We fit driverless transport into hospitals, each with its own trolleys, lifts and corridors.
We need a low driverless carrier that drives under a trolley, lifts it, and takes meals, linen and waste across the site.

1. Payload 500 kg, with its centre up to 50 mm off the middle, both lengthwise and across.
2. The trolleys leave a tunnel 650 mm wide and 370 to 380 mm high. Their castors must come at least 30 mm off the floor.
3. At least 1.8 m/s laden on the level. Ramps of 1:12, up to 10 m long, on vinyl floors that may be wet from mopping.
4. Without a trolley, it must turn end for end in a circle of 2.0 m.
5. Eight hours' work on one charge, at 24 V. Our floor stations have two sprung contacts, 70 mm apart across the lane, and give 29 V and 50 A.
6. No more than 400 kg, so that it may ride with a full trolley in a 1,000 kg lift.
7. It works among patients and visitors, to ISO 3691-4.
8. It is wiped daily with disinfectant, not hosed. From above, neither fingers nor waste may get at its moving parts.
9. If it fails under a trolley, a porter must be able to set the load down and push the carrier clear without tools.
10. Each trolley has a 13.56 MHz tag in the middle of its underside. Orders come by radio from our fleet computer.
11. Our fitters set speeds, lifting heights and sensing for each site, and must be able to do so without taking the body apart.
12. We take 60 a year, at a price of about 38,000 euros each.
13. The maker is a vehicle builder with its own sheet-metal, welding, machining and assembly shops. It has suppliers for castings, forgings, mouldings, printed parts, gears, surface treatment and electronics.

# The design

**What the tunnel and the ramp ask**

The tunnel fixes the body. I take 620 mm over the screw heads and 340 mm with the deck down, which leaves 15 mm each side and 30 mm above. A stroke of 80 mm lifts the tallest trolley 40 mm off the floor.

I put the vehicle at 340 kg, so 840 kg laden. On 1:12 the slope pulls back with 840 × 9.81 / 12 = 687 N. Rolling at 2 % adds 165 N, so the tyres must push with 852 N. I count on a grip of 0.3 on wet vinyl.

**Turning in 2.0 m**

One steered drive wheel at an end, with fixed wheels at the other, turns about the fixed axle. With that axle 600 mm from the middle, the far tip sweeps a circle of 2.9 m. So two drive wheels stand amidships and run against each other, with a castor at each corner. Over the bumpers the vehicle is 1,701 mm long and sweeps 1.73 m.

**Keeping the drive wheels pressed down**

Six wheels on a stiff frame lose the drive wheels at the foot of a ramp. Sprung drive wheels are the usual answer, but springs can't press harder than the empty vehicle allows. At three quarters of its weight, 2.5 kN, the laden climb needs a grip of 852 / 2,500 = 0.34, which is too much.

Instead, each side has two rockers of 20 mm stainless plate. One carries the drive unit and a castor, the other the second castor, and a link joins their tails. The levers put 53 % of the load on the drive wheels, whatever is carried. Laden that is 4.4 kN, and the climb needs a grip of 0.20. The drive rockers swing about 3° each way, which takes up 30 mm of sag or crest. The foot of a 1:12 ramp asks 605 / 12 / 2 = 25 mm.

**Driving: torque at the wheel**

The ramp takes 852 N × 0.1 m / 2 = 43 N m at each 200 mm wheel. A 750 W servo motor gives 2.4 N m, and 7.2 N m at its peak. One 4:1 stage would give 29 N m at that peak, so I use two, 16:1 in all. At 95 % efficiency that is 36 N m rated and 109 N m peak, and 2.0 m/s takes 3,060 rpm.

The gears are module 1.5, 18 to 72 teeth, in case-hardened 16MnCr5. At peak the last mesh carries 109 / 0.054 = 2.0 kN, or about 270 MPa at the tooth root. The middle of the wheel lies 27 mm outside the shoulder of its 25 mm seat. With the payload off centre a wheel carries up to 2.5 kN. That bends the shaft with 2.5 kN × 27 mm = 68 N m, or about 55 MPa at the keyway.

A spring brake of 4 N m on each motor holds 64 N m at the wheel, 1,280 N in all. That holds the laden vehicle on the ramp, where the slope pulls with 687 N.

**Lifting from a flat bay**

A scissor folded to 60 mm with 900 mm arms needs about 15 times the load along its base, or 80 kN. I use two 25 × 5 ball screws, 910 mm apart, with the batteries between them.

Payload and deck weigh 5.4 kN. With the load off centre, the heavier end takes 4,905 × (0.5 + 50/910) + 255 = 3.0 kN. Friction in the guides brings it to about 3.5 kN. A 150 W gearmotor straight on the screw gives 2.0 kN. With the drive units' 4:1 gear pair in between it gives 7.8 kN, and the stroke takes 5 s.

Four 30 mm ground posts in PTFE-lined bushes take the side loads. No shaft ties the two screws. The safety controller compares their encoders and stops both at a difference of 2 mm.

**Frame and skin at 60 a year**

The frame is 304 plate, laser-cut, bent and welded: an 8 mm floor with 5 mm walls. Painted mild steel costs less, but disinfectant gets under every scratch. The lift seats are milled after welding, because the posts must stand parallel.

The price settles the skin. Press tools at an estimated 60,000 euros would add 1,000 euros to each vehicle in the first year. So the skin is brushed 304 sheet, cut, rolled and TIG-welded, which asks for single curves only. A mould of 12,000 euros for the service pocket would add 200 euros, so pocket and wheel guards are printed in PA12. Price also makes one half of the vehicle the other turned round, but for the pocket and the electrics, and gives traction and lift the same gear and pinion.

The deck is a 3 mm folded pan. Its 94 mm skirt covers the opening through the whole stroke, and a rubber lip closes the 5 mm gap round it. A plastic window over the tag reader lets the signal through the steel.

**Eight hours within 400 kg**

I reckon with 480 W at full speed and load. Two lithium iron phosphate batteries of 12.8 V and 170 Ah hold 4.35 kWh and weigh 45 kg. Lead-acid at 35 Wh/kg would weigh 124 kg and bring the vehicle to 419 kg. Two brass shoes under the belly meet the station's contacts, and a full charge takes about 3.5 h.

**People in the corridor, and a porter alone**

Each nose has a safety laser scanner with a 5 m field, a contact bumper and an emergency stop. Braking alone takes 2² / (2 × 1,280/840) = 1.3 m on the level. Down 1:12 it takes 2.8 m. With delay and wear I expect 2.2 m and 3.9 m, still to be tested. Laden, that needs a grip of 1,280 / 4,400 = 0.29, barely under my 0.3; if wet vinyl gives less, the speed on ramps must fall.

A pocket in the rear nose, clear of the trolley, holds the isolator, a release key and a socket for a hand control. The key frees the wheels, or lowers the deck from a small reserve battery.

**Bought parts and cables**

Motors, drives, controllers, scanners, batteries, castors, drive wheels and ball screws are bought. Cables to the noses run in lidded ducts on the side rails. The wheel motors' leads have slack for the rockers, and the deck's lead is coiled so that the deck can be hoisted before it is unplugged.

**Assembly and service**

The frame is welded and milled first. Rockers, castors, drive units and lifts follow, then electrics and batteries, noses, deck, hoods and side panels. A drive wheel comes out sideways through the rail once the side panel is off. The scanner is levelled from above with only the hood off. Speeds, fields and lift heights are set in the controllers.

**Check against the brief**

1. Payload and offset: met by the lifts, 3.5 kN needed of 7.8 kN at the worse end. The welded rockers' fatigue strength is to be worked out.
2. Tunnel and lift: met, 620 × 340 mm, and 40 mm under the tallest trolley.
3. Speed: met, 2.0 m/s. Ramp: the peak torque covers it, but 43 N m is above the rated 36, so heat on repeated climbs is to be tested, as are wet grip and the slowing at a ramp's ends.
4. Turning: met, 1.73 m.
5. Eight hours: to be tested over a day's work. Unbroken driving at full speed and load would miss it: the battery lasts 9 h, but the vehicle returns to charge at 20 %, after 7.2 h. I count on half the way being driven without a trolley. That saves 500 × 9.81 × 0.02 × 2.0 / 2 = 98 W on average, and gives 4,350 × 0.8 / 382 = 9.1 h. Batteries worn to 80 % give 7.3 h, a miss unless waiting time closes the gap; without it, they must be replaced at 8 / 9.1 = 88 %. Charging station: met, with shoes 70 mm apart and a 60 A fuse for its 50 A.
6. Mass: met at an estimated 340 kg, to be weighed.
7. ISO 3691-4: missed as long as the flanks are unwatched in a turn; the rest is to be tested.
8. Access from above: met, the lip still touches the skirt at full height, 4 mm above its rim. Resistance to disinfectant: to be tested.
9. Recovery by a porter: missed if the safety controller itself has failed, since it alone opens the brakes of wheels and lifts. The release key needs a feed of its own from the reserve battery to these brakes; how the deck then sinks evenly is to be worked out. The rest is to be tested.
10. Tags and radio: both are fitted; the reading distance through the steel deck's window is to be tested.
11. Setting on site: missed for levelling a scanner, which takes its hood off. Speeds, heights and fields are settings in the controllers, to be tested. The hood needs a lid over the levelling nuts; its seal and the reach of a spanner are to be worked out.
12. Price: not costed; parts and hours are to be priced before release. Shared gears, identical halves, and a skin and printed parts that need no tools serve it.
13. Making: met, the maker's own shops make frame, skin and cases; its suppliers make gears, printed parts and circuit boards.

These weak spots stay open:
- At a ramp's foot the nose clears by only about 6 mm, and at its crest the charging shoes clear by 10 mm and the antistatic strap's screw by about 7 mm. All three are to be measured on a ramp.
- The scanners look out at most 108 mm over the floor. So a 1:12 ramp cuts into their field within 108 × 12 = 1,300 mm of its foot, and beyond a crest the field passes over what lies low. From 2.0 m/s a stop takes 2.2 m, so the vehicle must slow before foot and crest until it can stop within what it sees. That speed and its field are to be set and tested.
- The noses limit each scanner to about 195°, so a strip beside each flank is unwatched while the vehicle turns. This must change: each flank needs safety-rated sensors that stop the turn before body or trolley reaches anyone; their number and place, with only 15 mm to spare in the tunnel and the trolley's legs in their view, and their price are to be worked out. The model that follows has none of the changes I ask for, and may not be released without these sensors, the hood's lid and the release key's own feed to the brakes.
- A 10 mm sill takes 95 N m a wheel from standstill, and a grip of 43.6 / 90 = 0.48. At 0.3 the wheels slip, so such a sill needs a ramped strip; the sills are to be asked of each site.
- The link pins are held by their press fit alone; their push-out force in a warm gear case is to be worked out.
- The belly is open round the wheels, so what spray from a mopped floor does to the electrics is to be tested.

design.py (build123d, millimetres) builds the pieces and their assembly, and ends with product, the parts list, where each made piece names the folder of its shop programs. Its other words: bodies: what moves as one, the first standing still; joins: how the copies of a body hold; joints: a tree, each at 0 in the pose drawn; stops: copies that meet at the end of a range; loops: pins that close a linkage; couples: gears, screws, belts and cables; rolls: how it runs on the floor; cables: drawn only; order: each copy with the way it comes from, and how far; show: about six seconds of the product at work; along: threaded on before the wire is fixed; bends: pressed aside as the other moves; carries: the load of its use; yearly: how many are made in a year; spec: the ratings, loads, sizes and flows of such a product; drives: what moves each axis; tools: tool points with their payload. Part 1 of 5:

FILE: design.py
"""Under-ride AGV for hospital trolleys: two drive wheels amidships and four castors on linked rockers, and a deck on two ball screws.

But for the service pocket in the rear nose, each half is the other, turned half round about the upright axis.
"""

import functools
import math

from build123d import *


# ---------------------------------------------------------------- body
CLEARANCE = 30
DECK_TOP = 340  # over the load strips, lowered
STROKE, OVERRUN = 80, 2  # the hard stops lie this far beyond each end
RAISED = 60
SKIN = 1.5
BODY_Y = 307  # half the width over the skin; the screw heads make up 620
BODY_TOP = 330
FLANK_X = 570  # seam between flank and nose
SEAM = 1
HEM_R, HEM = 2 * SKIN, 8  # open hem along a side panel's top edge
EDGE_BREAK, EDGE_R = 0.3, 0.5  # on the cut edges that a hand meets: a milled chamfer, or a brushed round
CORNER_X, CORNER_R, CORNER_TURN = 712, 115, 82  # the nose's corners, joined by a shallow bow
CORNER_LAND = 3  # flat between corner and bow
RIDGE_X, RIDGE_R, SLOPE = 690, 60, 20  # the hood falls from here to the tip
HOOD_DEPTH = 60
HOOD_T = 2  # its top bears a blow on the stop button
HOOD_FLANGE = 20  # turned down behind the end wiper, so that nothing runs under the hood
SLOT_X, SLOT_Z, SLOT_H, SLOT_R = 740, 60, 48, 8  # the scanner looks through this slot
BUMPER_T, BUMPER_Z, BUMPER_H, BUMPER_FROM = 10, 32, 24, 50  # the bumper starts this many degrees round the corner
BUMPER_LEAD, BUMPER_OUTLET = (-70, 46), 8  # y and z of its cable, and the hole for its moulded outlet
FLANK_SCREWS = [(-205, 213), (205, 213), (-205, 123), (205, 123), (-240, 123), (325, 123)]  # x and z
FLANK_END_SCREWS = [(x, z) for x in (-520, 520) for z in (123, 213)]
NOSE_SCREWS = [(606, 120), (676, 120), (700, 213)]
HOOD_SCREW_Z = 298
HOOD_SCREWS, HOOD_SLOT = [(x, HOOD_SCREW_Z) for x in (610, 660)], 8.5
BRACKET_W, BRACKET_END, BRACKET_SCREWS, BRACKET_SLOT = 40, 12, (250, 275), (13, 7)  # the hood's brackets slide 4 in or out, and 1 up or down
NOSE_RIB_Y, NOSE_RIB_Z, NOSE_RIB_GAP = (56, 208), (114, 211), 1  # ribs back the nose's wall on each side of the scanner and at its corners
PANEL_X = 785  # row of controls on the hood
BUTTON_Y, KEY_Y = 75, -150
PANEL_HOLE, PANEL_NOTCH = 22.3, (3.2, 12.95)  # IEC 60947-5-1
LAMP_X, LAMP_Y, LAMP_SIZE, LAMP_STUD = 738, 245, (76, 36, 14), 10
ANTENNA_TURN, ANTENNA_Z, ANTENNA_D, ANTENNA_STUD = 54, 264, 34, 12
WIPER, WIPER_Z = (1, 6.5, 8.5), 319.5  # lip round the deck: thickness, height of its foot and of its tip
WIPER_REACH, WIPER_BITE = 7, 0.2  # free, it reaches 2 past the deck's skirt
POCKET_AT, POCKET, POCKET_R = (-123, 158), (104, 72), 6  # service pocket in the rear nose, clear of any trolley: y and z
POCKET_X, POCKET_T, POCKET_EAR, POCKET_SCREWS = 796, 3, (24, 4), [(-190, 130), (-190, 186)]
ISOLATOR_AT, RELEASE_AT, SOCKET_AT = (-146, 158), (-96, 175), (-96, 139)
ISOLATOR, ISOLATOR_KNOB, ISOLATOR_SCREWS, ISOLATOR_STUDS, ISOLATOR_CONTACT = (54, 54, 40), (40, 24), 42, 30, (18, 6, 20)
SOCKET_D, SOCKET_L = 16, 20  # for the hand control

# ---------------------------------------------------------------- chassis
FLOOR_T = 8
FLOOR_TOP = CLEARANCE + FLOOR_T
FRAME_T, FRAME_R = 5, 6.5
RAIL_Y = BODY_Y - SKIN - FRAME_T  # inner face of a side rail
RAIL_TOP, RAIL_END_TOP, RAIL_FLANGE, RAIL_FLANGE_X = 238, 258, 40, 380  # the flange leaves the mill's spindle room over the posts' seats
WHEEL_ARCH, KEY_HOLE = 104, 20  # a drive wheel comes out through the rail, and a key reaches its rocker's screws
WELL_X, WELL_Y = (-65, 180), 112  # in the floor plate, for a gear case
BRIDGE_X, BRIDGE_Z = 562, 192  # roofs the castors, and stops the rockers
MEMBER_X, MEMBER_Y, MEMBER_H = 378, 165, 60  # between battery and spindle
SPLASH_X, SPLASH_Y, SPLASH_T, SPLASH_TOP = 495, (115, 250), 3, 110  # between a castor and the lift, and under the mill's collet nut
SKIM, SKIM_ROOM = 0.5, 1  # the lifts' seats are milled level once the frame is welded
FRONT_X, FRONT_TOP = CORNER_X, 215
BULKHEAD_X, BULKHEAD_TOP = FLANK_X + HOOD_T + 3, 326  # within the hood's flange
BULKHEAD_WINDOW = (260, 70, 245)  # width, height, height of its middle
DUCT_X, DUCT_Z, DUCT, DUCT_WALL, DUCT_SCREWS = (195, 595), 213, (30, 25), 2, (230, 385, 545)  # trunking to the nose: depth and height
CABLE_NOTCH = (46, 231)  # depth and top
CASTOR_X, CASTOR_Y, CASTOR_ROOM = 605, 190, 210
CASTOR_D, CASTOR_W, CASTOR_H, CASTOR_TRAIL, CASTOR_CROWN = 125, 40, 155, 38, 5
CASTOR_PLATE, CASTOR_HOLES = (85, 100, 4), (60, 80)
BRIDGE_TOP = BRIDGE_Z + FRAME_T

# ---------------------------------------------------------------- gears
MODULE, PINION_TEETH, GEAR_TEETH, PRESSURE_ANGLE, BACKLASH = 1.5, 18, 72, 20, 0.1
RATIO = GEAR_TEETH / PINION_TEETH
CENTRES = MODULE * (PINION_TEETH + GEAR_TEETH) / 2
MESH = 180 / PINION_TEETH  # a pinion stands half a tooth on
GEAR_W, GEAR_BORE, GEAR_KEY = 16, 20, (6, 14)  # DIN 6885 A, width and length
PINION_W, PINION_BORE, PINION_KEY = 18, 11, (4, 14)
WHEEL_GEAR_BORE, WHEEL_GEAR_HUB, WHEEL_GEAR_KEY = 30, (46, 28), (8, 25)  # hub: diameter and whole length
KEYWAY = {4: (2.5, 1.8), 6: (3.5, 2.8), 8: (4, 3.3)}  # DIN 6885: depth in the shaft, depth in the hub
KEY_H = {4: 4, 6: 6, 8: 7}
CLIP_T, CLIP_GROOVE = 1.2, (19, 1.3)  # DIN 471 20 x 1.2
GEAR_ROOM, PINION_ROOM, COUNTER_ROOM, HUB_ROOM = 58, 20, 24, 35  # radii of their chambers
PRESS, TIGHT, RUN = 0.01, 0.03, 0.04  # on the shaft: k6 under a bearing, p6 under a gear that reverses, and a running fit
SEAT_FIT, END_FLOAT = 0.02, 0.3  # a bore is this much under size for a dowel, N7, and over size for an outer ring that slides, H7
LEAD_IN, BAR_END = 0.5, 1  # chamfers

# Its own frame: origin on the wheel's axis at the case's joint face, x toward the pivot, y up, z outward.
WHEEL_D, WHEEL_W, TYRE_T = 200, 50, 15
CASE_Y, CASE_T, CASE_R, CASE_MOTOR_R = 158, 78, 68, 54
CHAMBER = (28, 43, 54)  # depth for the first stage, the second stage, and the wheel gear's hub
GASKET_T, COVER_T = 0.5, 16
MOTOR_X = 2 * CENTRES
MOTOR_FLANGE, MOTOR_D, MOTOR_L, MOTOR_PILOT, MOTOR_PCD = 80, 76, 140, 50, 90
BRAKE_L, ENCODER_D, ENCODER_L = 42, 44, 26
SMALL_BEARING, WHEEL_BEARING, SEAL = (17, 40, 12), (30, 62, 16), (30, 47, 7)  # 6203, 6206, DIN 3760
WHEEL_HOUSING, SMALL_HOUSING, RING_RELIEF = WHEEL_BEARING[1] + SEAT_FIT, SMALL_BEARING[1] + SEAT_FIT, 32
FIRST_GEAR_Z, SECOND_GEAR_Z = 3, 23
COLLAR_D, COUNTER_COLLAR, WHEEL_SEAT, WHEEL_KEY = 36, 21, 25, (8, 36)
HUB_Z, HUB_L, WHEEL_Z = CASE_T + 2, 40, CASE_T + 4
SCREW_R, COVER_THREAD, MOTOR_THREAD = 63, 16, 11.5
COVER_SCREWS = [(SCREW_R * math.cos(math.radians(a)), SCREW_R * math.sin(math.radians(a))) for a in (90, 150, 210, 270)]
COVER_SCREWS += [(CENTRES, SCREW_R), (CENTRES, -SCREW_R), (MOTOR_X, 48), (MOTOR_X, -48), (MOTOR_X + 48, 0)]
DOWELS, DOWEL_D, DOWEL_L, DOWEL_DRILL = [(CENTRES / 2, SCREW_R), (CENTRES / 2, -SCREW_R)], 5, 30, 4.8  # they find the cover before the bearings do
JACK_HOLES = [(CENTRES / 4, SCREW_R), (CENTRES / 4, -SCREW_R)]
GUARD_R, GUARD_T, GUARD_W, GUARD_LOW, GUARD_BORE = 107, 2.5, 58, -38, 60
GUARD_PCD, GUARD_ANGLES, GUARD_THREAD = 100, (15, 90, 165), 11
WASHER_D, WASHER_T, END_THREAD = 36, 6, 18

# ---------------------------------------------------------------- rockers
# On each side, one rocker carries the drive unit and a castor, and an idler carries the other castor; a link joins their tails.
# So all three wheels keep the floor over 30 mm of sag or crest, and the drive wheel has 53 % of the side's load, whatever is carried.
# Their own frame: x along the vehicle, y up from the floor, z outward from the middle.
PIVOT_X, IDLER_X, PIVOT_Z, PIVOT_D = 285, 400, 74, 20
LINK_X, LINK_Z, LINK_R, LINK_T, LINK_PIN_L = 135, (85, 135), 18, 15, 40
PIN_D = PIVOT_D - RUN  # f7, for the bushes of pivots and links
LINK_PIN_SEAT = PIN_D - 0.06  # H7: this press fit alone keeps the pin in, also in the aluminium of a warm gear case
LUG_R, LUG_FILLET, LUG_Z = 22, 12, CASE_T - LINK_PIN_L / 2  # on the gear case, for the link
ROCKER_T, ROCKER_R, ROCKER_Z = 20, 8, (48, 100)
ROCKER_Y = CASE_Y + CASE_T + ROCKER_T  # its inner face; a spacer of the same plate lies between
HEAD_X, HEAD, HEAD_SLOPE, HEAD_SCREWS, HEAD_THREAD = 148, (68, 80), 48, (40, 44), 22  # where the gear case is bolted on
HEAD_DOWELS, HEAD_DOWEL, HEAD_DOWEL_DEEP, HEAD_DOWEL_DRILL = (0, 60), (8, 50), 14, 7.8
HEAD_DOWEL_HOLE = 8.1  # H7 in rocker and spacer: on m6 dowels it takes up 0.08 in their distance, so that any drive unit fits any rocker
HEEL_X, NECK = 465, [(515, 62), (515, 90), (550, 125)]  # the neck rises round the castor's sweep
NECK_X, HORN_Z, IDLER_TOP = (460, 545), 173, 170
CASTOR_SEAT, CASTOR_SEAT_Y = (90, 15), 138  # length and thickness; its inner edge
ROCKER_END = CASTOR_X + CASTOR_SEAT[0] / 2
ROCKER_BOSS, ROCKER_SPIGOT, WELD_GAP = (36, 84), 32, 0.2
PIN_FLAT = (8, 9)  # under each set screw: width, and height over the axis
PIVOT_BUSH = (20, 23, 16.5, 30)  # bore, outside, length, flange
PIVOT_BUSH_CHAMFER = (PIVOT_BUSH[1] - PIVOT_BUSH[0]) / 2  # ISO 3547: the seat's mouth clears the bend under the flange
BLOCK_T, BLOCK_W, BLOCK_SCREWS, BLOCK_THREAD, BLOCK_PLAY = 16, 50, 32, 20, 0.2
ROCKER_BOSS_Z = (ROCKER_Y + ROCKER_T - ROCKER_BOSS[1], ROCKER_Y + ROCKER_T)
BLOCK_Z = (ROCKER_BOSS_Z[0] - 1.5 - BLOCK_PLAY - BLOCK_T, ROCKER_BOSS_Z[1] + 1.5 + BLOCK_PLAY)

# ---------------------------------------------------------------- lift
# Heights of what moves are those of the lowered deck.
LIFT_X, SCREW_D, SCREW_LEAD, SCREW_TOP = 455, 25, 5, 268
LIFT_Z = FLOOR_TOP - SKIM
LIFT_CASE_X, LIFT_CASE_W, LIFT_CASE_H, LIFT_CHAMBER = (-65, 103), 136, 42, 34
LIFT_SOLE_X, LIFT_SEAT_X, LIFT_RELIEF = 58, 69, 1  # ends of the case's sole and of its milled seat; under the motor it clears the plate, on a bead of sealant
LIFT_CASE_SCREWS = [(x, y) for x in (-48, 48) for y in (-55, 55)]
THRUST_BEARING, THRUST_SHOULDER, LIFT_THREAD = (20, 47, 14), 41, 14  # 7204 B, a pair
BOSS_D, BOSS_TOP, CAP_T, CAP_PCD = 70, LIFT_CASE_H + 2 * THRUST_BEARING[2], 6, 59
LIFT_GEAR_Z, LOCK_NUT = 9, (32, 6)  # KM 4
SPACER_D, SPACER_BORE, SPACER_L = 27, GEAR_BORE + 0.1, LIFT_CASE_H - LIFT_GEAR_Z - GEAR_W
LIFT_FLANGE, LIFT_PILOT, LIFT_PCD, LIFT_MOTOR = 60, 40, 70, (55, 95, 30, 20)  # lengths of gearbox, motor, brake, encoder
NUT_D, NUT_L, NUT_FLANGE, NUT_PCD, NUT_ANGLES = 40, 51, (62, 48, 10), 51, (45, 90, 135, 225, 270, 315)  # DIN 69051
BEAM_Z, BEAM_W, BEAM_T, BEAM_L = 140, 70, 30, 504
POST_Y, POST_D, POST_TOP, POST_SEAT = 215, 30, 306, 60
FOOT_D, FOOT_T, FOOT_BOSS, FOOT_PCD, FOOT_VENT, FOOT_PILOT = 70, 12, 42, 56, 20, (30, 5)
FOOT_BORE = POST_D - 0.06  # U7 on ground h6 bar: pressed
GUIDE_BUSH = (30, 34, 26, 42)
GUIDE_BUSH_CHAMFER = (GUIDE_BUSH[1] - GUIDE_BUSH[0]) / 2  # ISO 3547, as for the pivots' bushes
FOOT_H = BEAM_Z - OVERRUN - (GUIDE_BUSH[1] - POST_D) / 2 - LIFT_Z  # the lower bush's flange lands on it
SLEEVE_D, SLEEVE_SPIGOT, SLEEVE_PCD, SLEEVE_RIB, SLEEVE_ROOM, SLEEVE_THREAD = 70, 44, 55, (32, 5), 40, 20
SLEEVE_STOP = POST_TOP - STROKE - OVERRUN - BEAM_Z  # the post's washer meets the rib here
SENSOR_X, SENSOR_Y, SENSOR_D, SENSOR_L = LIFT_X + BEAM_W / 2 + 2, -90, 12, 36  # two nuts set each sensor's gap
SENSOR_Z = (BEAM_Z + 8, BEAM_Z + BEAM_T + STROKE - 8)  # they switch 8 before each end; the rest is counted by the encoder, and taught
MAST_X, MAST_T, MAST_W, MAST_FOOT, MAST_SCREWS = SENSOR_X + 10, 5, 40, 48, (22, 38)
MAST_CORNER = 15  # cut off its foot, to clear the castor's sweep

# ---------------------------------------------------------------- deck
DECK_GAP = 5  # all round the skirt, closed by the wipers
DECK_T, DECK_L, DECK_W, SKIRT = 3, 2 * (FLANK_X - DECK_GAP), 2 * (BODY_Y - 4 * SKIN - DECK_GAP), 94
STRIP_T, STRIP_L, STRIP_W, STRIP_SPAN = 3, 1080, 100, 572
DECK_UNDER = DECK_TOP - STRIP_T - DECK_T
RIB_H, RIB_Y, CROSS_RIBS = 32, 165, (-420, -200, 200, 420)
PAD_T, PAD_L, PAD_W = 8, 100, 120
PAD_Y = RIB_Y + FRAME_T / 2 + PAD_W / 2
# The deck lies on rubber, and each carriage's screws stand in one line across it. So it hinges there, and one end may lead by 20 without racking the posts.
CUSHION_D, CUSHION_BORE, CUSHION_T, CUSHION_PRESS = 80, 20, 6, 0.6  # 60 Shore A, squeezed with 2.7 kN: twice its share of the load
SLEEVE_H = DECK_UNDER - PAD_T - CUSHION_T + CUSHION_PRESS - BEAM_Z
DECK_SCREWS = [(x, y + dy) for x in (-LIFT_X, LIFT_X) for y in (-POST_Y, POST_Y) for dy in (-SLEEVE_PCD / 2, SLEEVE_PCD / 2)]
DECK_BUSH_D, DECK_BUSH_L, DECK_BUSH_FLANGE = 14, PAD_T + CUSHION_T - CUSHION_PRESS, (20, 4)
DECK_BUSH_HOLE, DECK_SCREW_ROOM = 14.5, 22  # the bushes centre the deck between its wipers within 0.25
EYE_Y = 270  # M8 in each pad, for a DIN 580 eye bolt to lift the deck by
EYES = [(x, y) for x in (-LIFT_X, LIFT_X) for y in (-EYE_Y, EYE_Y)]
WINDOW, WINDOW_R, WINDOW_FLANGE, WINDOW_STUDS = 110, 10, (160, 12), 138
WINDOW_GROOVE, WINDOW_SEAL_T = (8, 2), 3  # the foam is squeezed by a third
READER, READER_SCREWS, READER_THREAD = (80, 80, 20), 66, 9.5
PRESENCE_X, PRESENCE_D = 340, 18
DECK_LEAD_Z = DECK_UNDER - 20

# ---------------------------------------------------------------- electrics
BATTERY_X, BATTERY, BATTERY_POLE, BATTERY_DATA = 284, (172, 330, 220), (226, 120), (250, -55)
TRAY_T, TRAY_H, TRAY_PLAY, DRAIN_D, DRAIN_Y = 2, 25, 3, 10, 145  # the play takes a case 2 over size in a tray 1 under
BATTERY_TOP = FLOOR_TOP + TRAY_T + BATTERY[2]
CLAMP_X, CLAMP_Y, CLAMP_W, ROD_L = 325, 185, 40, 250
SERVO_X, SERVO_Z, SERVO, SERVO_SCREWS = 338, 162, (150, 70, 42), (134, 56)
LIFT_SERVO, LIFT_SERVO_SCREWS = (110, 70, 30), (94, 56)
PILLAR_H, PILLARS = 150, [(84, -92), (165, 140)]
PLATE, PLATE_T = (370, 390), 5
PLATE_TOP = FLOOR_TOP + PILLAR_H + PLATE_T
GLAND_AT = (78, -58)
STRAP_AT, STRAP_SIZE, STRAP_REACH = (130, 0), (25, 2), (-12, 15, 55, 80)  # antistatic: its end, two bends and its tip
EAR_T = 4
SIGNAL_PLUG, LIGHT_PLUG, POWER_PLUG = (15, 45), (21, 55), (38, 75)  # diameter and length, keyed and sealed to IP67: M12, M17 for 20 A, and 60 A for 10 mm2
ANGLED_PLUG = (22, 32)  # M12: height of its cable's axis, and reach
LATCH_PLUG, PLUG_PITCH = (14, 10, 12), 24  # wire-to-board plug of 4.2 pitch, as it stands out of its socket
LEAD_GLAND = (27, 26)  # M20, on a fixed lead
BUSBAR, BUSBAR_PITCH = (20, 3), 36  # they join fuse, contactors and distribution block, which stand in one row
# On the equipment plate: place, size, and the span of its two screws along x and y.
COMPUTER = ((16, 88), (144, 88, 45), (162, 0))
SAFETY = ((-48, -100), (216, 64, 45), (234, 0))
SUNK_UNITS, SUNK_ROOM = (COMPUTER, SAFETY), 1  # they hang through the plate by their ears, so that their plugs and leads stay under the lowered deck's ribs
RESCUE = ((-45, 165), (100, 56, 45), (114, 0))
CONVERTER = ((-95, -166), (76, 50, 30), (90, 0))
PRECHARGE = ((15, -166), (60, 50, 30), (74, 0))
FUSE = ((-150, 0), (60, 70, 45), (0, 84))
CONTACTOR_SIZE = ((50, 44, 45), (0, 58))
CONTACTORS = [(at, *CONTACTOR_SIZE) for at in ((-81, 0), (-17, 0), (-150, 100))]  # two in the drives' supply, one for charging
BUS, BUS_OUTLETS, BUS_BARRIER = ((100, 0), (156, 80, 45), (0, 94)), (125, 160), (66, 3, 24)  # barrier: x, thickness, height
JUNCTION = ((634, -112), (96, 52, 25), (0, 66))  # on each castor bridge
STUD_D, STUD_H, STUD_BASE = 8, 20, 3
POLE_FUSE, POLE_FUSE_BAR, POLE_FUSE_POSTS = (22, 20, 17), (20, 3), [(34, -18), (34, 18)]  # cube fuses, on a bar that lies on a battery's plus pole
WAKE_FUSE, WAKE_FUSE_EYE = (14, 22, 20), (14, 2, CONTACTOR_SIZE[0][1] / 2)  # its eye: width, thickness, reach
CHARGE_BLOCK, CHARGE_HOLE, CHARGE_SCREWS = (180, 160, 12), (146, 124), (162, 142)
SHOE, SHOE_Y, SHOE_SCREWS, SHOE_RAMP = (130, 36, 16), 35, 100, 5
CONTACT_D, CONTACT_HOLE, CONTACT_L = 16, 17, CHARGE_BLOCK[2] + 1  # it stands proud, so that the screw clamps only metal
CABLE_LUG = (16, 2.5, 8.5, 34)  # DIN 46235, 16 mm2: width and thickness of its palm, barrel, reach from the hole
SCANNER, SCANNER_HOOD, SCANNER_SCREWS = (105, 102, 102), (94, 72, 50), (70, 70)
SCANNER_Z = SLOT_Z + 2 + SCANNER_HOOD[2] + SCANNER[2] / 2
SCANNER_PLATE, SCANNER_ROOM = 100, 3  # clear of the front wall, so that it tilts 1.5 degrees each way
SCANNER_X = FRONT_X + 2 * FRAME_T + SCANNER_ROOM
# It is levelled from above, with only the hood off, by the nuts of three rods: a turn gives 0.5 degrees of roll at the first, and 1 of pitch at the last.
LEVEL_RODS, LEVEL_ROD_L, LEVEL_ARM, LEVEL_Z = [(702, -40), (702, 72), (642, 72)], 45, 20, 222
LINER_TOP, LINER_SCREWS = 112, [(-200, 92), (200, 92)]
SOUNDER_AT, SOUNDER_D, SOUNDER_SCREWS = (150, 165), 50, 62
BOARD_X, BOARD, BOARD_CORNER, BOARD_SCREWS, STANDOFF_H = 645, (90, 110, 1.6), 3, (80, 100), 10
BOARD_TOP = BRIDGE_TOP + STANDOFF_H + BOARD[2]
BOARD_PLUGS = {"harness": (-36, 25), "upper limit": (-36, -10), "lower limit": (-36, -30), "left lamp": (36, 37.5), "sounder": (36, 22.5), "left button": (36, 7.5),
               "right button": (36, -7.5), "key": (36, -22.5), "right lamp": (36, -37.5)}
BRIDGE_HOLE = (696, BUMPER_LEAD[0])  # the bumper's cable comes up here

# ---------------------------------------------------------------- the load: a meal trolley on its adapter platform
PLATFORM_X, PLATFORM_Y, PLATFORM_T = (-565, 700), 520, 15
PLATFORM_Z = DECK_TOP + RAISED
TUNNEL = 380
LEG_X, LEG_Y, LEG = (-438, 555), 480, (148, 76, 155)
TROLLEY_WHEEL, TROLLEY_TRAIL = (200, 45), 52
CABINET_X, CABINET_Y, CABINET_TOP = (-250, 420), 400, 1525
ROOF_X, ROOF_Y, ROOF_T = (-300, 512), 420, 62

# ---------------------------------------------------------------- standard parts
PITCH = {3: 0.5, 4: 0.7, 5: 0.8, 6: 1, 8: 1.25, 10: 1.5}
CLEAR = {3: 3.4, 4: 4.5, 5: 5.5, 6: 6.6, 8: 9, 10: 11}
CAP_HEAD = {3: 5.5, 4: 7, 5: 8.5, 6: 10, 8: 13, 10: 16}  # ISO 4762
BUTTON_HEAD = {4: (7.6, 2.2, 2.5), 5: (9.5, 2.75, 3), 8: (14, 4.4, 5)}  # ISO 7380, with its key
HEX_KEY = {3: 2.5, 4: 3, 5: 4, 6: 5, 8: 6, 10: 8}
SUNK_HEAD = 2.24  # ISO 10642, times the thread
WASHER_H = 1.6  # ISO 7089, M6 and M8
PENNY, WIDE_WASHER, CONICAL_WASHER = (4.3, 16, 1.2), (5.3, 15, 2), (8.4, 18, 2)  # M4; DIN 7349 M5; DIN 6796 M8, pressed flat
LOCK_NUTS = {4: (7, 3.2, 5), 6: (10, 5.2, 7.8), 8: (13, 6.8, 9.2)}  # across flats, hexagon, height
STUD_HOLE = 7  # over the flange of an M4 weld stud
GLANDS, GLAND_PITCH = {12: (15, 22, 6), 16: (19, 25, 8.5)}, 1.5  # across flats, height, bore

UP = (Align.CENTER, Align.CENTER, Align.MIN)
DOWN = (Align.CENTER, Align.CENTER, Align.MAX)


# ================================================================ features that several pieces share
def ring(pcd, angles, centre=(0, 0)):
    """Points on a bolt circle."""
    return [(centre[0] + pcd / 2 * math.cos(math.radians(a)), centre[1] + pcd / 2 * math.sin(math.radians(a))) for a in angles]


def grid(span, centre=(0, 0)):
    """The corners of a rectangle of screws, or its two ends if it has no width."""
    return sorted({(centre[0] + i * span[0] / 2, centre[1] + j * span[1] / 2) for i in (-1, 1) for j in (-1, 1)})


def both_ends(points):
    return [*points, *((-x, -y) for x, y in points)]


DIAGONALS = (45, 135, 225, 315)


def block(x, y, z, **mode):
    """A box between limits."""
    with Locations((x[0], y[0], z[0])):
        Box(x[1] - x[0], y[1] - y[0], z[1] - z[0], align=(Align.MIN,) * 3, **mode)


def half_section(points):
    """The outline of a turned piece, (radius, z), to revolve about Z."""
    with BuildSketch(Plane.XZ) as section:
        with BuildLine():
            Polyline(*points, close=True)
        make_face()
    return section.sketch


def tap_drill(size):
    return round(size - PITCH[size], 1)


def drill_depth(size, depth):
    """A blind thread is drilled three pitches deeper."""
    return depth + 3 * PITCH[size]


def tapped(size, depth):
    """Blind threads at the present locations, down their -Z."""
    r, deep = tap_drill(size) / 2, drill_depth(size, depth)
    Cylinder(size / 2, depth, align=DOWN, mode=Mode.SUBTRACT)
    Cylinder(r, deep, align=DOWN, mode=Mode.SUBTRACT)
    with Locations((0, 0, -deep)):
        Cone(0, r, r / math.tan(math.radians(59)), align=DOWN, mode=Mode.SUBTRACT)


def rims(part, radius, *heights):
    """The circular edges of that radius about an upright axis at those heights."""
    return [e for e in part.edges().filter_by(GeomType.CIRCLE) if abs(e.radius - radius) < 1e-3 and any(abs(e.arc_center.Z - z) < 1e-3 for z in heights)]


def bent_strip(plane, points, thickness, radius):
    """The section of a bent sheet whose middle follows points."""
    with BuildSketch(plane) as section:
        with BuildLine():
            FilletPolyline(*points, radius=radius + thickness / 2)
            offset(amount=thickness / 2, side=Side.BOTH, kind=Kind.ARC)
        make_face()
        for end, before in ((points[0], points[1]), (points[-1], points[-2])):
            way = Vector(end) - Vector(before)
            with Locations(Location(end, math.degrees(math.atan2(way.Y, way.X)))):
                Rectangle(thickness, 1.5 * thickness, align=(Align.MIN, Align.CENTER), mode=Mode.SUBTRACT)
    return section.sketch


def keyway(shaft_d, key, z):
    """A shaft's keyway at +x, with its middle at z."""
    with BuildSketch(Plane((shaft_d / 2 - KEYWAY[key[0]][0], 0, z), (0, 0, 1), (1, 0, 0))) as slot:
        SlotOverall(key[1], key[0])
    return slot.sketch


@functools.cache
def gear_outline(teeth):
    """Involute teeth, the first at +x."""
    pitch, angle = MODULE * teeth / 2, math.radians(PRESSURE_ANGLE)
    base, tip, root = pitch * math.cos(angle), pitch + MODULE, pitch - 1.25 * MODULE
    involute = lambda a: math.tan(a) - a
    half = lambda r: (math.pi * MODULE / 2 - BACKLASH) / (2 * pitch) + involute(angle) - involute(math.acos(min(base / r, 1)))
    at = lambda r, a: (r * math.cos(a), r * math.sin(a))
    start, toe = root + 0.3 * MODULE, 0.2 * MODULE / root  # the hob leaves a round root
    form = max(base, start + 0.1)
    flank = [(r, half(r)) for r in (form, (form + tip) / 2, tip)]
    after = 2 * math.pi / teeth
    with BuildLine() as tooth:
        for side in (-1, 1):
            ThreePointArc(*[at(r, side * a) for r, a in flank])
        ThreePointArc(at(tip, -half(tip)), at(tip, 0), at(tip, half(tip)))
        Polyline(at(form, half(form)), at(start, half(form)), at(root, half(form) + toe), at(root, after - half(form) - toe), at(start, after - half(form)), at(form, after - half(form)))
    with BuildSketch() as outline:
        add(Face(Wire([edge.rotate(Axis.Z, 360 * k / teeth) for k in range(teeth) for edge in tooth.edges()])))
    return outline.sketch


# ================================================================ skin
def nose_line(inset=0, back=FLANK_X, skip=None):
    """The nose in plan, from one flank round to the other; with skip, only from that many degrees round the corner."""
    with BuildLine() as line:
        if skip is None:
            Line((back, inset - BODY_Y), (CORNER_X, inset - BODY_Y))
        corner = CenterArc((CORNER_X, CORNER_R - BODY_Y), CORNER_R - inset, (skip or 0) - 90, CORNER_TURN - (skip or 0))
        land = Line(corner @ 1, corner @ 1 + corner % 1 * CORNER_LAND)
        mirror(about=Plane.XZ)
        TangentArc(land @ 1, ((land @ 1).X, -(land @ 1).Y), tangent=land % 1)
    return line.wire()


def nose_plan(inset, back):
    with BuildSketch() as plan:
        with BuildLine():
            add(nose_line(inset, back))
            Line((back, inset - BODY_Y), (back, BODY_Y - inset))
        make_face()
    return plan.sketch


def roof_points(z):
    """The hood from the side: level at z, then falling."""
    return [(FLANK_X - 10, z), (RIDGE_X, z), (RIDGE_X + 200, z - 200 * math.tan(math.radians(SLOPE)))]


def below_roof(z, radius=RIDGE_R):
    with BuildSketch(Plane.XZ) as side:
        with BuildLine():
            FilletPolyline(*roof_points(z), radius=radius)
            Polyline(roof_points(z)[-1], (RIDGE_X + 200, CLEARANCE), (FLANK_X - 10, CLEARANCE), roof_points(z)[0])
        make_face()
    return side.sketch


def nose_skin(outline):
    """What lies of the nose's outer face within a solid."""
    return Shell((Shell.extrude(nose_line(), (0, 0, BODY_TOP)) & outline).faces())


def inward(skin, t=SKIN):
    """The sheet behind an outer face, with its edges square to it as the laser cuts them."""
    face = skin.faces().sort_by(SortBy.AREA)[-1]
    outward = face.normal_at().dot(face.center() - Vector(FLANK_X, 0, SLOT_Z)) > 0
    return Solid.thicken(skin, -t if outward else t)


def round_edges(sheet, radius, t=SKIN, seam=0):
    """Rounds a sheet's cut edges on both sides, but for a butt weld at the height seam. Radius 0 leaves the blank as it is cut."""
    normals = {}
    for face in sheet.faces():
        for edge in face.edges():
            normals.setdefault(edge, []).append(face.normal_at(edge @ 0.5))
    if radius:
        fillet([edge for edge, (a, b) in normals.items() if a.dot(b) < 0.5 and abs(edge.length - t) > 0.01 and abs((edge @ 0.5).Z - seam) > 0.01], radius)


def on_hood(x, y):
    """A place on the hood's slope, with z out of it."""
    return Location((x, y, BODY_TOP - (x - RIDGE_X) * math.tan(math.radians(SLOPE))), (0, SLOPE, 0))


ANTENNA_PLACE = Pos(CORNER_X, CORNER_R - BODY_Y, ANTENNA_Z) * Rot(0, 0, ANTENNA_TURN) * Pos(0, -CORNER_R, 0) * Rot(90, 0, 0)
TIP_X = nose_line().bounding_box().max.X


def make_side_panel():
    with BuildPart() as panel:
        with BuildSketch(Plane.YZ):
            with Locations((HEM_R - BODY_Y, BODY_TOP - HEM_R)):
                Circle(HEM_R)
                Circle(HEM_R - SKIN, mode=Mode.SUBTRACT)
                Rectangle(2 * HEM_R, HEM_R, align=(Align.CENTER, Align.MAX), mode=Mode.SUBTRACT)
            with Locations((-BODY_Y, BODY_TOP - HEM_R)):
                Rectangle(SKIN, BODY_TOP - HEM_R - CLEARANCE, align=(Align.MIN, Align.MAX))
            with Locations((2 * HEM_R - BODY_Y, BODY_TOP - HEM_R)):
                Rectangle(SKIN, HEM, align=(Align.MAX, Align.MAX))
        extrude(amount=FLANK_X - SEAM, both=True)
        with Locations(Plane.XZ), Locations(*FLANK_SCREWS, *FLANK_END_SCREWS):
            Hole(CLEAR[5] / 2, BODY_Y)
    return panel.part


def slotted_skin(low, high, window=None):
    """The nose's upright sheet between two heights, with the scanner's slot."""
    with BuildPart() as outline:
        extrude(below_roof(BODY_TOP - HOOD_DEPTH - SEAM), BODY_Y + 1, both=True)
        block((0, 2 * TIP_X), (-2 * BODY_Y, 2 * BODY_Y), (low, high), mode=Mode.INTERSECT)
        with BuildSketch(Plane.XZ):
            with Locations((SLOT_X, SLOT_Z)):
                RectangleRounded(200, SLOT_H, SLOT_R, align=(Align.MIN, Align.MIN))
        extrude(amount=BODY_Y + 1, both=True, mode=Mode.SUBTRACT)
        if window:
            extrude(window, TIP_X, mode=Mode.SUBTRACT)
    return inward(nose_skin(outline.part))


def make_nose_wall(edge=EDGE_R):
    with BuildPart() as wall:
        add(slotted_skin(SLOT_Z + SLOT_R, BODY_TOP))
        round_edges(wall.part, edge, seam=SLOT_Z + SLOT_R)
        with Locations(Plane.XZ), Locations(*NOSE_SCREWS):
            Hole(CLEAR[5] / 2, BODY_Y)
    return wall.part


def pocket_outline(grow=0):
    with BuildSketch(Plane.YZ.offset(POCKET_X)) as outline:
        with Locations(POCKET_AT):
            RectangleRounded(POCKET[0] + 2 * grow, POCKET[1] + 2 * grow, POCKET_R + grow)
    return outline.sketch


def make_service_wall(edge=EDGE_R):
    """The rear nose's wall, with the window of the service pocket"""
    with BuildPart() as wall:
        add(slotted_skin(SLOT_Z + SLOT_R, BODY_TOP, pocket_outline()))
        round_edges(wall.part, edge, seam=SLOT_Z + SLOT_R)
        with Locations(Plane.XZ), Locations(*NOSE_SCREWS):
            Hole(CLEAR[5] / 2, BODY_Y)
    return wall.part


def make_service_pocket():
    """Stands on the front wall; isolator, release switch and socket sit in its floor"""
    back = FRONT_X + FRAME_T
    left, low, high = POCKET_AT[0] - POCKET[0] / 2, POCKET_AT[1] - POCKET[1] / 2, POCKET_AT[1] + POCKET[1] / 2
    with BuildPart() as pocket:
        extrude(pocket_outline(POCKET_T), TIP_X - POCKET_X)
        extrude(pocket_outline(POCKET_T), back - POCKET_X)
        extrude(pocket_outline(), TIP_X - POCKET_X, mode=Mode.SUBTRACT)
        extrude(Pos(-POCKET_T, 0) * pocket_outline(), back - POCKET_X, mode=Mode.SUBTRACT)
        block((back, POCKET_X - POCKET_T), (left + POCKET_R, 0), (low + POCKET_R, high + POCKET_T), mode=Mode.SUBTRACT)  # open for the cables
        block((back, POCKET_X - POCKET_T), (RELEASE_AT[0], 0), (low - POCKET_T, high), mode=Mode.SUBTRACT)
        block((back, back + POCKET_EAR[1]), (left - POCKET_EAR[0], left), (low, high))
        extrude(nose_plan(SKIN + 0.5, FLANK_X), BODY_TOP, dir=(0, 0, 1), mode=Mode.INTERSECT)
        with Locations(Plane.YZ.offset(back)), Locations(*POCKET_SCREWS):
            Hole(CLEAR[5] / 2, POCKET_EAR[1])
        with Locations(Plane.YZ.offset(POCKET_X)):
            for d, places in ((ISOLATOR_KNOB[0] + 1, [ISOLATOR_AT]), (CLEAR[4], grid((ISOLATOR_SCREWS,) * 2, ISOLATOR_AT)), (PANEL_HOLE, [RELEASE_AT]), (SOCKET_D + 0.4, [SOCKET_AT])):
                with Locations(*places):
                    Hole(d / 2, POCKET_T)
            with Locations(RELEASE_AT):
                Box(*PANEL_NOTCH, POCKET_T, align=(Align.CENTER, Align.MIN, Align.MAX), mode=Mode.SUBTRACT)
    return pocket.part


def make_wiper(length):
    """A V with mitred ends. Its foot is stuck on x = 0; its lip springs against the deck's skirt"""
    (t, foot, tip), reach = WIPER, DECK_GAP + WIPER_BITE
    with BuildPart() as wiper:
        with BuildSketch(Plane.XZ):
            with BuildLine():
                Polyline((0, 0), (0, foot), (-t, foot), (-t, 1.5 * t), (-reach, tip), (-reach, tip - t), (-t, 0), close=True)
            make_face()
        extrude(amount=length / 2, both=True)
        for side in (-1, 1):
            split(bisect_by=Plane((0, side * length / 2, 0), z_dir=(1, -side, 0)))
    return wiper.part


def make_bumper_band(edge=EDGE_R):
    # Rolled by itself, then butt-welded under the wall and ground flush
    with BuildPart() as band:
        add(slotted_skin(CLEARANCE, SLOT_Z + SLOT_R))
        round_edges(band.part, edge, seam=SLOT_Z + SLOT_R)
        with Locations(Plane.YZ.offset(TIP_X)), Locations(BUMPER_LEAD):
            Hole(BUMPER_OUTLET / 2, 10)
    return band.part


def make_hood_band(edge=EDGE_R):
    gap = 0.05
    top = BODY_TOP - HOOD_T / math.cos(math.radians(SLOPE)) - gap
    with BuildPart() as outline:
        extrude(below_roof(top), BODY_Y + 1, both=True)
        extrude(below_roof(BODY_TOP - HOOD_DEPTH), BODY_Y + 1, both=True, mode=Mode.SUBTRACT)
        block((0, FLANK_X + HOOD_T + gap), (-2 * BODY_Y, 2 * BODY_Y), (BODY_TOP - HOOD_FLANGE - gap, BODY_TOP), mode=Mode.SUBTRACT)  # for the top's flange
        fillet(outline.edges().filter_by(Axis.Y).group_by(Axis.Z)[-1].sort_by(Axis.X)[0], HOOD_T)
    with BuildPart() as band:
        add(inward(nose_skin(outline.part)))
        round_edges(band.part, edge)
        with BuildSketch(Plane.XZ), Locations(*HOOD_SCREWS):
            SlotOverall(HOOD_SLOT, CLEAR[5])
        extrude(amount=BODY_Y, both=True, mode=Mode.SUBTRACT)
        with Locations(ANTENNA_PLACE):
            Hole(ANTENNA_STUD / 2 + 0.2, 10)
    return band.part


def make_hood_top(edge=EDGE_R):
    with BuildLine(Plane.XZ.offset(BODY_Y + 1)) as roof:
        FilletPolyline((FLANK_X, BODY_TOP - HOOD_FLANGE), (FLANK_X, BODY_TOP), *roof_points(BODY_TOP)[1:], radius=(2 * HOOD_T, RIDGE_R))
    with BuildPart() as outline:
        extrude(nose_plan(0, FLANK_X - SEAM), BODY_TOP + 1, dir=(0, 0, 1))
    with BuildPart() as top:
        add(inward(Shell((Shell.extrude(roof.wire(), (0, 2 * BODY_Y + 2, 0)) & outline.part).faces()), HOOD_T))
        round_edges(top.part, edge, HOOD_T)
        with Locations(*[on_hood(PANEL_X, y) for y in (KEY_Y, -BUTTON_Y, 0, BUTTON_Y)]):
            Hole(PANEL_HOLE / 2, 10)
        with Locations(*[on_hood(PANEL_X, y) for y in (KEY_Y, -BUTTON_Y, BUTTON_Y)]):
            Box(*PANEL_NOTCH, 10, align=(Align.CENTER, Align.MIN, Align.CENTER), mode=Mode.SUBTRACT)
        with Locations(on_hood(LAMP_X, -LAMP_Y), on_hood(LAMP_X, LAMP_Y)):
            Hole(LAMP_STUD / 2 + 0.2, 10)
    return top.part


BRACKET_HOLES = [(-y, HOOD_SCREW_Z) for y in BRACKET_SCREWS]


def make_hood_bracket():
    """Slid out against the hood once that is on; its screws are reached under the raised deck"""
    x, y = BULKHEAD_X + 1.5 * FRAME_T, SKIN + FRAME_T / 2 - BODY_Y
    legs = [(x, BRACKET_END - BRACKET_SCREWS[0]), (x, y), (HOOD_SCREWS[-1][0] + BRACKET_END, y)]
    with BuildPart() as bracket:
        extrude(bent_strip(Plane.XY.offset(HOOD_SCREW_Z), legs, FRAME_T, FRAME_R), BRACKET_W / 2, both=True)
        for plane, places in ((Plane.YZ.offset(x), BRACKET_HOLES), (Plane.XZ.offset(-y), HOOD_SCREWS)):
            with Locations(plane), Locations(*places):
                Hole(5 / 2, FRAME_T)  # M5
    return bracket.part


def make_slot_liner(edge=EDGE_R):
    """Dull floor and back of the scanner's slot."""
    back = FRONT_X + FRAME_T
    with BuildPart() as liner:
        extrude(bent_strip(Plane.XZ, [(back + SKIN / 2, LINER_TOP), (back + SKIN / 2, SLOT_Z - SKIN / 2), (TIP_X, SLOT_Z - SKIN / 2)], SKIN, SKIN), BODY_Y - 8, both=True)
        extrude(nose_plan(SKIN + 1, FLANK_X), LINER_TOP, dir=(0, 0, 1), mode=Mode.INTERSECT)
        round_edges(liner.part, edge)
        with Locations(Plane.YZ.offset(back)), Locations(*LINER_SCREWS):
            Hole(CLEAR[5] / 2, 2 * SKIN)
    return liner.part


def make_bumper():
    with BuildPart() as bumper:
        path = nose_line(skip=BUMPER_FROM)
        with BuildSketch(Plane(path @ 0, z_dir=path % 0, x_dir=(0, 0, 1))) as section:
            out = math.copysign(1, (path % 0).Y)
            with Locations((BUMPER_Z + BUMPER_H / 2, out * BUMPER_T / 2)):
                Rectangle(BUMPER_H, BUMPER_T)
            fillet([v for v in section.vertices() if abs(v.Y) > 1], BUMPER_T - 2)
        sweep(path=path)
        with Locations(Plane.YZ.offset(TIP_X)), Locations(BUMPER_LEAD):
            Cylinder(BUMPER_OUTLET / 2 - 0.3, 12)
    return bumper.part


def make_lamp():
    with BuildPart() as lamp:
        with BuildSketch():
            SlotOverall(*LAMP_SIZE[:2])
        extrude(amount=LAMP_SIZE[2])
        fillet(lamp.edges().group_by(Axis.Z)[-1], LAMP_SIZE[2] - 4)
        Cylinder(LAMP_STUD / 2, 14, align=DOWN)
    return lamp.part


def make_panel_nut(thread, across, high):
    with BuildPart() as nut:
        with BuildSketch():
            RegularPolygon(across / 2, 6, major_radius=False)
            Circle(thread / 2, mode=Mode.SUBTRACT)
        extrude(amount=-high)
    return nut.part


def make_antenna():
    with BuildPart() as antenna:
        Cylinder(ANTENNA_D / 2, 12, align=UP)
        fillet(antenna.edges().group_by(Axis.Z)[-1], 8)
        Cylinder(ANTENNA_STUD / 2, 14, align=DOWN)
    return antenna.part


# ================================================================ welded chassis
SKIN_HOLES = [*FLANK_SCREWS, *FLANK_END_SCREWS, *[(side * x, z) for side in (-1, 1) for x, z in NOSE_SCREWS]]
SERVO_HOLES = grid(SERVO_SCREWS, (SERVO_X, SERVO_Z)) + grid(LIFT_SERVO_SCREWS, (-SERVO_X, SERVO_Z))
CASTORS = [(CASTOR_X, -CASTOR_Y), (CASTOR_X, CASTOR_Y)]
POSTS = [(LIFT_X, -POST_Y), (LIFT_X, POST_Y)]
PIVOTS = (PIVOT_X, -IDLER_X)
BLOCK_HOLES = [p for x in PIVOTS for z in BLOCK_Z for p in grid((BLOCK_SCREWS, 0), (x, -z - BLOCK_T / 2))]
ROCKER_SCREWS, ROCKER_DOWELS = (grid(span, (HEAD_X, WHEEL_D / 2)) for span in (HEAD_SCREWS, HEAD_DOWELS))
DUCT_HOLES = [(side * x, DUCT_Z) for side in (-1, 1) for x in DUCT_SCREWS]
DRAINS = grid((0, 2 * DRAIN_Y))
LIFT_CASE_HOLES = [(LIFT_X + x, y) for x, y in LIFT_CASE_SCREWS]
FOOT_HOLES = [p for post in POSTS for p in ring(FOOT_PCD, DIAGONALS, post)]
MAST_HOLES = [(MAST_X + x, SENSOR_Y) for x in MAST_SCREWS]
ROD_HOLES = [(CLAMP_X, -CLAMP_Y), (CLAMP_X, CLAMP_Y)]
SCANNER_HOLES = grid(SCANNER_SCREWS, (0, SCANNER_Z))
BULKHEAD_SLOTS = [(side * y, z) for side in (1, -1) for y, z in BRACKET_HOLES]
SOUNDER_HOLES = grid((SOUNDER_SCREWS, 0), SOUNDER_AT)
CASTOR_SCREWS = [p for at in CASTORS for p in grid(CASTOR_HOLES, at)]
BOARD_HOLES = grid(BOARD_SCREWS, (BOARD_X, 0))
EQUIPMENT_HOLES = [p for at, _, span in (COMPUTER, SAFETY, RESCUE, CONVERTER, PRECHARGE, BUS, FUSE, *CONTACTORS) for p in grid(span, at)]
JUNCTION_HOLES = grid(JUNCTION[2], JUNCTION[0])


def floor_outline():
    with BuildSketch(Plane.XY.offset(CLEARANCE)) as plan:
        add(nose_plan(SKIN + 0.5, 0))
        mirror(about=Plane.YZ)
        with Locations(*both_ends(CASTORS)):
            Circle(CASTOR_ROOM / 2, mode=Mode.SUBTRACT)
        with Locations(*both_ends([(BATTERY_X + x, y) for x, y in DRAINS])):
            Circle(DRAIN_D / 2, mode=Mode.SUBTRACT)
        RectangleRounded(*CHARGE_HOLE, 10, mode=Mode.SUBTRACT)
        with BuildSketch(mode=Mode.PRIVATE) as well:  # for a gear case, and open to the side for its wheel
            with Locations((0, -CASE_Y - CASE_T)):
                Rectangle(2 * WHEEL_ARCH, 2 * WHEEL_W, align=(Align.CENTER, Align.MAX))
            with Locations((WELL_X[0], -WELL_Y)):
                Rectangle(WELL_X[1] - WELL_X[0], CASE_Y + WHEEL_Z + 10 - WELL_Y, align=(Align.MIN, Align.MAX))
            fillet(well.vertices(), 6)
        with PolarLocations(0, 2):
            add(well.sketch, mode=Mode.SUBTRACT)
    return plan.sketch


def make_floor_plate():
    with BuildPart() as floor:
        extrude(floor_outline(), FLOOR_T, dir=(0, 0, 1))
        chamfer(floor.faces().filter_by(Axis.Z).edges(), EDGE_BREAK)
        with BuildSketch(Plane.XY.offset(LIFT_Z)):
            with Locations(*both_ends(POSTS)):
                Circle(FOOT_D / 2 + SKIM_ROOM)
            with PolarLocations(LIFT_X, 2):
                add(lift_case_outline(SKIM_ROOM, LIFT_SEAT_X))
        extrude(amount=SKIM, mode=Mode.SUBTRACT)
        with Locations(*both_ends(POSTS)):
            Hole(FOOT_PILOT[0] / 2, FLOOR_TOP + 1)
        with Locations(*[Location((*p, CLEARANCE), (180, 0, 0)) for p in both_ends(BLOCK_HOLES)]):
            sunk(8)
        with Locations(*both_ends([*LIFT_CASE_HOLES, *ROD_HOLES])):
            Hole(8 / 2, FLOOR_TOP + 1)  # M8
        with Locations(*both_ends([*FOOT_HOLES, *MAST_HOLES, *PILLARS]), *grid(CHARGE_SCREWS), STRAP_AT):
            Hole(6 / 2, FLOOR_TOP + 1)  # M6
        chamfer([rim for d in (6, 8, FOOT_PILOT[0]) for rim in rims(floor.part, d / 2, CLEARANCE)], EDGE_BREAK)
    return floor.part

def make_side_rail():
    y, notch = -RAIL_Y - FRAME_T / 2, RAIL_TOP - FRAME_R - 2 * FRAME_T
    with BuildPart() as rail:
        with BuildSketch(Plane.XZ.offset(RAIL_Y)):
            with Locations((0, FLOOR_TOP)):
                Rectangle(2 * FRONT_X, notch - FLOOR_TOP, align=(Align.CENTER, Align.MIN))
            with Locations(*[(side * (FLANK_X + FRONT_X) / 2, RAIL_END_TOP) for side in (-1, 1)]):  # behind the noses' walls, and clear of the hoods
                RectangleRounded(FRONT_X - FLANK_X, RAIL_END_TOP - notch + 20, 6, align=(Align.CENTER, Align.MAX))
            with Locations((0, WHEEL_D / 2)):
                Circle(WHEEL_ARCH, mode=Mode.SUBTRACT)
                Rectangle(2 * WHEEL_ARCH, WHEEL_D / 2, align=(Align.CENTER, Align.MAX), mode=Mode.SUBTRACT)
            with Locations(*ROCKER_SCREWS):
                Circle(KEY_HOLE / 2, mode=Mode.SUBTRACT)
        extrude(amount=FRAME_T)
        flange = [(y, notch), (y, RAIL_TOP - FRAME_T / 2), (y - FRAME_T / 2 + RAIL_FLANGE, RAIL_TOP - FRAME_T / 2)]
        extrude(bent_strip(Plane.YZ, flange, FRAME_T, FRAME_R), RAIL_FLANGE_X, both=True)
        with Locations(Plane.XZ.offset(RAIL_Y)):
            with Locations(*SKIN_HOLES):
                Hole(5 / 2, FRAME_T + 1)  # M5
            with Locations(*SERVO_HOLES, *DUCT_HOLES):
                Hole(4 / 2, FRAME_T + 1)  # M4
    return rail.part


def make_front_wall():
    with BuildPart() as wall:
        with BuildSketch(Plane.YZ.offset(FRONT_X)):
            with Locations((0, FLOOR_TOP)):
                Rectangle(2 * RAIL_Y + 4, FRONT_TOP - FLOOR_TOP, align=(Align.CENTER, Align.MIN))
            with Locations((BUMPER_LEAD[0], FLOOR_TOP)):  # way for the bumper's cable
                RectangleRounded(20, 32, 6, mode=Mode.SUBTRACT)
            with Locations(*LINER_SCREWS, *POCKET_SCREWS):
                Circle(5 / 2, mode=Mode.SUBTRACT)  # M5
            with Locations(*SOUNDER_HOLES):
                Circle(4 / 2, mode=Mode.SUBTRACT)  # M4
        extrude(amount=FRAME_T)
    return wall.part


def make_nose_rib(y):
    """Stands on the front wall, from y outward, and takes a push on the nose's wall past the scanner."""
    tip = (nose_plan(SKIN + NOSE_RIB_GAP, FLANK_X) & Pos(0, y + FRAME_T) * Rectangle(TIP_X, BODY_Y, align=Align.MIN)).bounding_box().max.X
    with BuildPart() as rib:
        block((FRONT_X + FRAME_T, round(tip, 1)), (-FRAME_T / 2, FRAME_T / 2), NOSE_RIB_Z)
        fillet(rib.edges().filter_by(Axis.Y).group_by(Axis.X)[-1], 3)
    return rib.part


def make_castor_bridge():
    with BuildPart() as bridge:
        with BuildSketch(Plane.XY.offset(BRIDGE_Z)):
            with Locations((BRIDGE_X, 0)):
                Rectangle(FRONT_X - BRIDGE_X, 2 * RAIL_Y, align=(Align.MIN, Align.CENTER))
            with Locations(*JUNCTION_HOLES):
                Circle(4 / 2, mode=Mode.SUBTRACT)  # M4
            with Locations(*BOARD_HOLES):
                Circle(3 / 2, mode=Mode.SUBTRACT)  # M3
            with Locations(*LEVEL_RODS):
                Circle(6 / 2, mode=Mode.SUBTRACT)  # M6
            with Locations(BRIDGE_HOLE):
                Circle(12 / 2, mode=Mode.SUBTRACT)  # M12 x 1.5
        extrude(amount=FRAME_T)
    return bridge.part


def make_cross_member():
    """Takes the spindle's thrust from the middle of the floor plate out to the pivot blocks."""
    with BuildPart() as member:
        block((MEMBER_X, MEMBER_X + FRAME_T), (-MEMBER_Y, MEMBER_Y), (FLOOR_TOP, FLOOR_TOP + MEMBER_H))
    return member.part


def make_splash_wall():
    with BuildPart() as wall:
        with BuildSketch(Plane.YZ):
            Rectangle(SPLASH_Y[1] - SPLASH_Y[0], SPLASH_TOP - FLOOR_TOP, align=(Align.CENTER, Align.MIN))
        extrude(amount=SPLASH_T)
        fillet(wall.edges().filter_by(Axis.X).group_by(Axis.Z)[-1], 6)
    return wall.part


def make_bulkhead():
    with BuildPart() as bulkhead:
        with BuildSketch(Plane.YZ.offset(BULKHEAD_X)):
            with Locations((0, BRIDGE_TOP)):
                Rectangle(2 * RAIL_Y, BULKHEAD_TOP - BRIDGE_TOP, align=(Align.CENTER, Align.MIN))
            with Locations((0, BULKHEAD_WINDOW[2])):
                RectangleRounded(*BULKHEAD_WINDOW[:2], 20, mode=Mode.SUBTRACT)
            with Locations((-RAIL_Y, BRIDGE_TOP), (RAIL_Y, BRIDGE_TOP)):
                RectangleRounded(2 * CABLE_NOTCH[0], 2 * (CABLE_NOTCH[1] - BRIDGE_TOP), 6, mode=Mode.SUBTRACT)
            with Locations(*BULKHEAD_SLOTS):
                SlotOverall(*BRACKET_SLOT, mode=Mode.SUBTRACT)
        extrude(amount=FRAME_T)
    return bulkhead.part


def pan(length, width, height, t):
    """A sheet with four sides folded up. Its corners are welded shut, but drawn with their root gap"""
    r, gap = t, 0.5
    with BuildPart() as folded:
        for plane, across, along in ((Plane.YZ, width, length), (Plane.XZ, length, width)):
            side = (across - t) / 2
            extrude(bent_strip(plane, [(-side, height), (-side, t / 2), (side, t / 2), (side, height)], t, r), along / 2 - r - t, both=True)
        with Locations((0, 0, r + t + gap)):
            with GridLocations(0, width - t, 1, 2):
                Box(length, t, height - r - t - gap, align=UP)
            with GridLocations(length - t, 0, 2, 1):
                Box(t, width - 2 * (t + gap), height - r - t - gap, align=UP)
    return folded.part


def make_battery_tray():
    with BuildPart() as tray:
        add(pan(*(size + 2 * (TRAY_PLAY + TRAY_T) for size in BATTERY[:2]), TRAY_H, TRAY_T))
        with Locations(*DRAINS):
            Hole(DRAIN_D / 2)
    return tray.part


def make_castor_plate():
    with BuildPart() as plate:
        with BuildSketch():
            RectangleRounded(*CASTOR_PLATE[:2], 8)
            with Locations(*grid(CASTOR_HOLES)):
                Circle(CLEAR[8] / 2, mode=Mode.SUBTRACT)
        extrude(amount=-CASTOR_PLATE[2])
        revolve(half_section([(0, -4), (23, -4), (29, -9), (6, -9), (6, -18.4), (9, -18.4), (7, -21), (0, -21)]), Axis.Z)  # upper race and king pin
    return plate.part


CASTOR_AXLE = Location((-CASTOR_TRAIL, 0, CASTOR_D / 2 - CASTOR_H), (90, 0, 0))


def make_castor_fork():
    hub, t = 44, 4
    with BuildPart() as fork:
        with BuildSketch(Plane.XZ):
            with Locations((-CASTOR_TRAIL, CASTOR_D / 2 - CASTOR_H)):
                Circle(14)
            with Locations((0, -20)):
                Rectangle(64, 12)
            make_hull()
        extrude(amount=hub / 2 + t, both=True)
        with Locations((0, 0, -18)):
            Box(200, hub, CASTOR_H, align=DOWN, mode=Mode.SUBTRACT)
        with Locations((0, 0, -9.05)):  # lower race
            Cone(32, 29, 5, align=DOWN)
        Hole(6.05, 18)
        with Locations(CASTOR_AXLE):
            Cylinder(9, hub + 2 * t + 10)
            Cylinder(10, hub, mode=Mode.SUBTRACT)
            Cylinder(6, hub)
    return fork.part


def make_castor_wheel():
    """Crowned, so that it swivels on a spot and doesn't scrub."""
    edge, half_width = CASTOR_D / 2 - CASTOR_CROWN, CASTOR_W / 2
    with BuildPart() as wheel:
        with BuildSketch(Plane(CASTOR_AXLE * Rot(90, 0, 0))) as section:
            with BuildLine():
                ThreePointArc((edge, -half_width), (CASTOR_D / 2, 0), (edge, half_width))
                Polyline((edge, half_width), (0, half_width), (0, -half_width), (edge, -half_width))
            make_face()
            fillet(section.vertices().group_by(Axis.X)[-1], 4)
        revolve(axis=CASTOR_AXLE.z_axis)
        with Locations(CASTOR_AXLE):
            with Locations((0, 0, -CASTOR_W / 2), (0, 0, CASTOR_W / 2)):
                Cylinder(CASTOR_D / 2 - 18, 16, mode=Mode.SUBTRACT)
            Cylinder(18, 43.6)
            Hole(6.05, CASTOR_W)
    return wheel.part


# ================================================================ gears and what goes with them
def hub_keyway(bore, key):
    with BuildSketch() as slot:
        Rectangle(bore / 2 + KEYWAY[key[0]][1], key[0], align=(Align.MIN, Align.CENTER))
    return slot.sketch


def make_gear():
    with BuildPart() as gear:
        extrude(gear_outline(GEAR_TEETH), GEAR_W, dir=(0, 0, 1))
        Hole(GEAR_BORE / 2)
        chamfer(rims(gear.part, GEAR_BORE / 2, 0, GEAR_W), LEAD_IN)
        extrude(hub_keyway(GEAR_BORE, GEAR_KEY), GEAR_W, mode=Mode.SUBTRACT)
    return gear.part


def make_wheel_gear():
    """Pressed on its shaft; the key only backs the fit."""
    with BuildPart() as gear:
        extrude(gear_outline(GEAR_TEETH), GEAR_W, dir=(0, 0, 1))
        Cylinder(WHEEL_GEAR_HUB[0] / 2, WHEEL_GEAR_HUB[1], align=UP)
        Hole(WHEEL_GEAR_BORE / 2)
        chamfer(rims(gear.part, WHEEL_GEAR_BORE / 2, 0, WHEEL_GEAR_HUB[1]), LEAD_IN)
        extrude(hub_keyway(WHEEL_GEAR_BORE, WHEEL_GEAR_KEY), WHEEL_GEAR_HUB[1], mode=Mode.SUBTRACT)
    return gear.part


def make_pinion():
    with BuildPart() as pinion:
        extrude(gear_outline(PINION_TEETH), PINION_W, dir=(0, 0, 1))
        Hole(PINION_BORE / 2)
        chamfer(rims(pinion.part, PINION_BORE / 2, 0, PINION_W), LEAD_IN)
        extrude(hub_keyway(PINION_BORE, PINION_KEY), PINION_W, mode=Mode.SUBTRACT)
    return pinion.part


def make_key(key):
    with BuildPart() as bar:
        with BuildSketch():
            SlotOverall(key[1], key[0])
        extrude(amount=KEY_H[key[0]])
    return bar.part


def key_place(shaft_d, key, z):
    return Plane((shaft_d / 2 - KEYWAY[key[0]][0], 0, z), (0, 0, 1), (1, 0, 0)).location
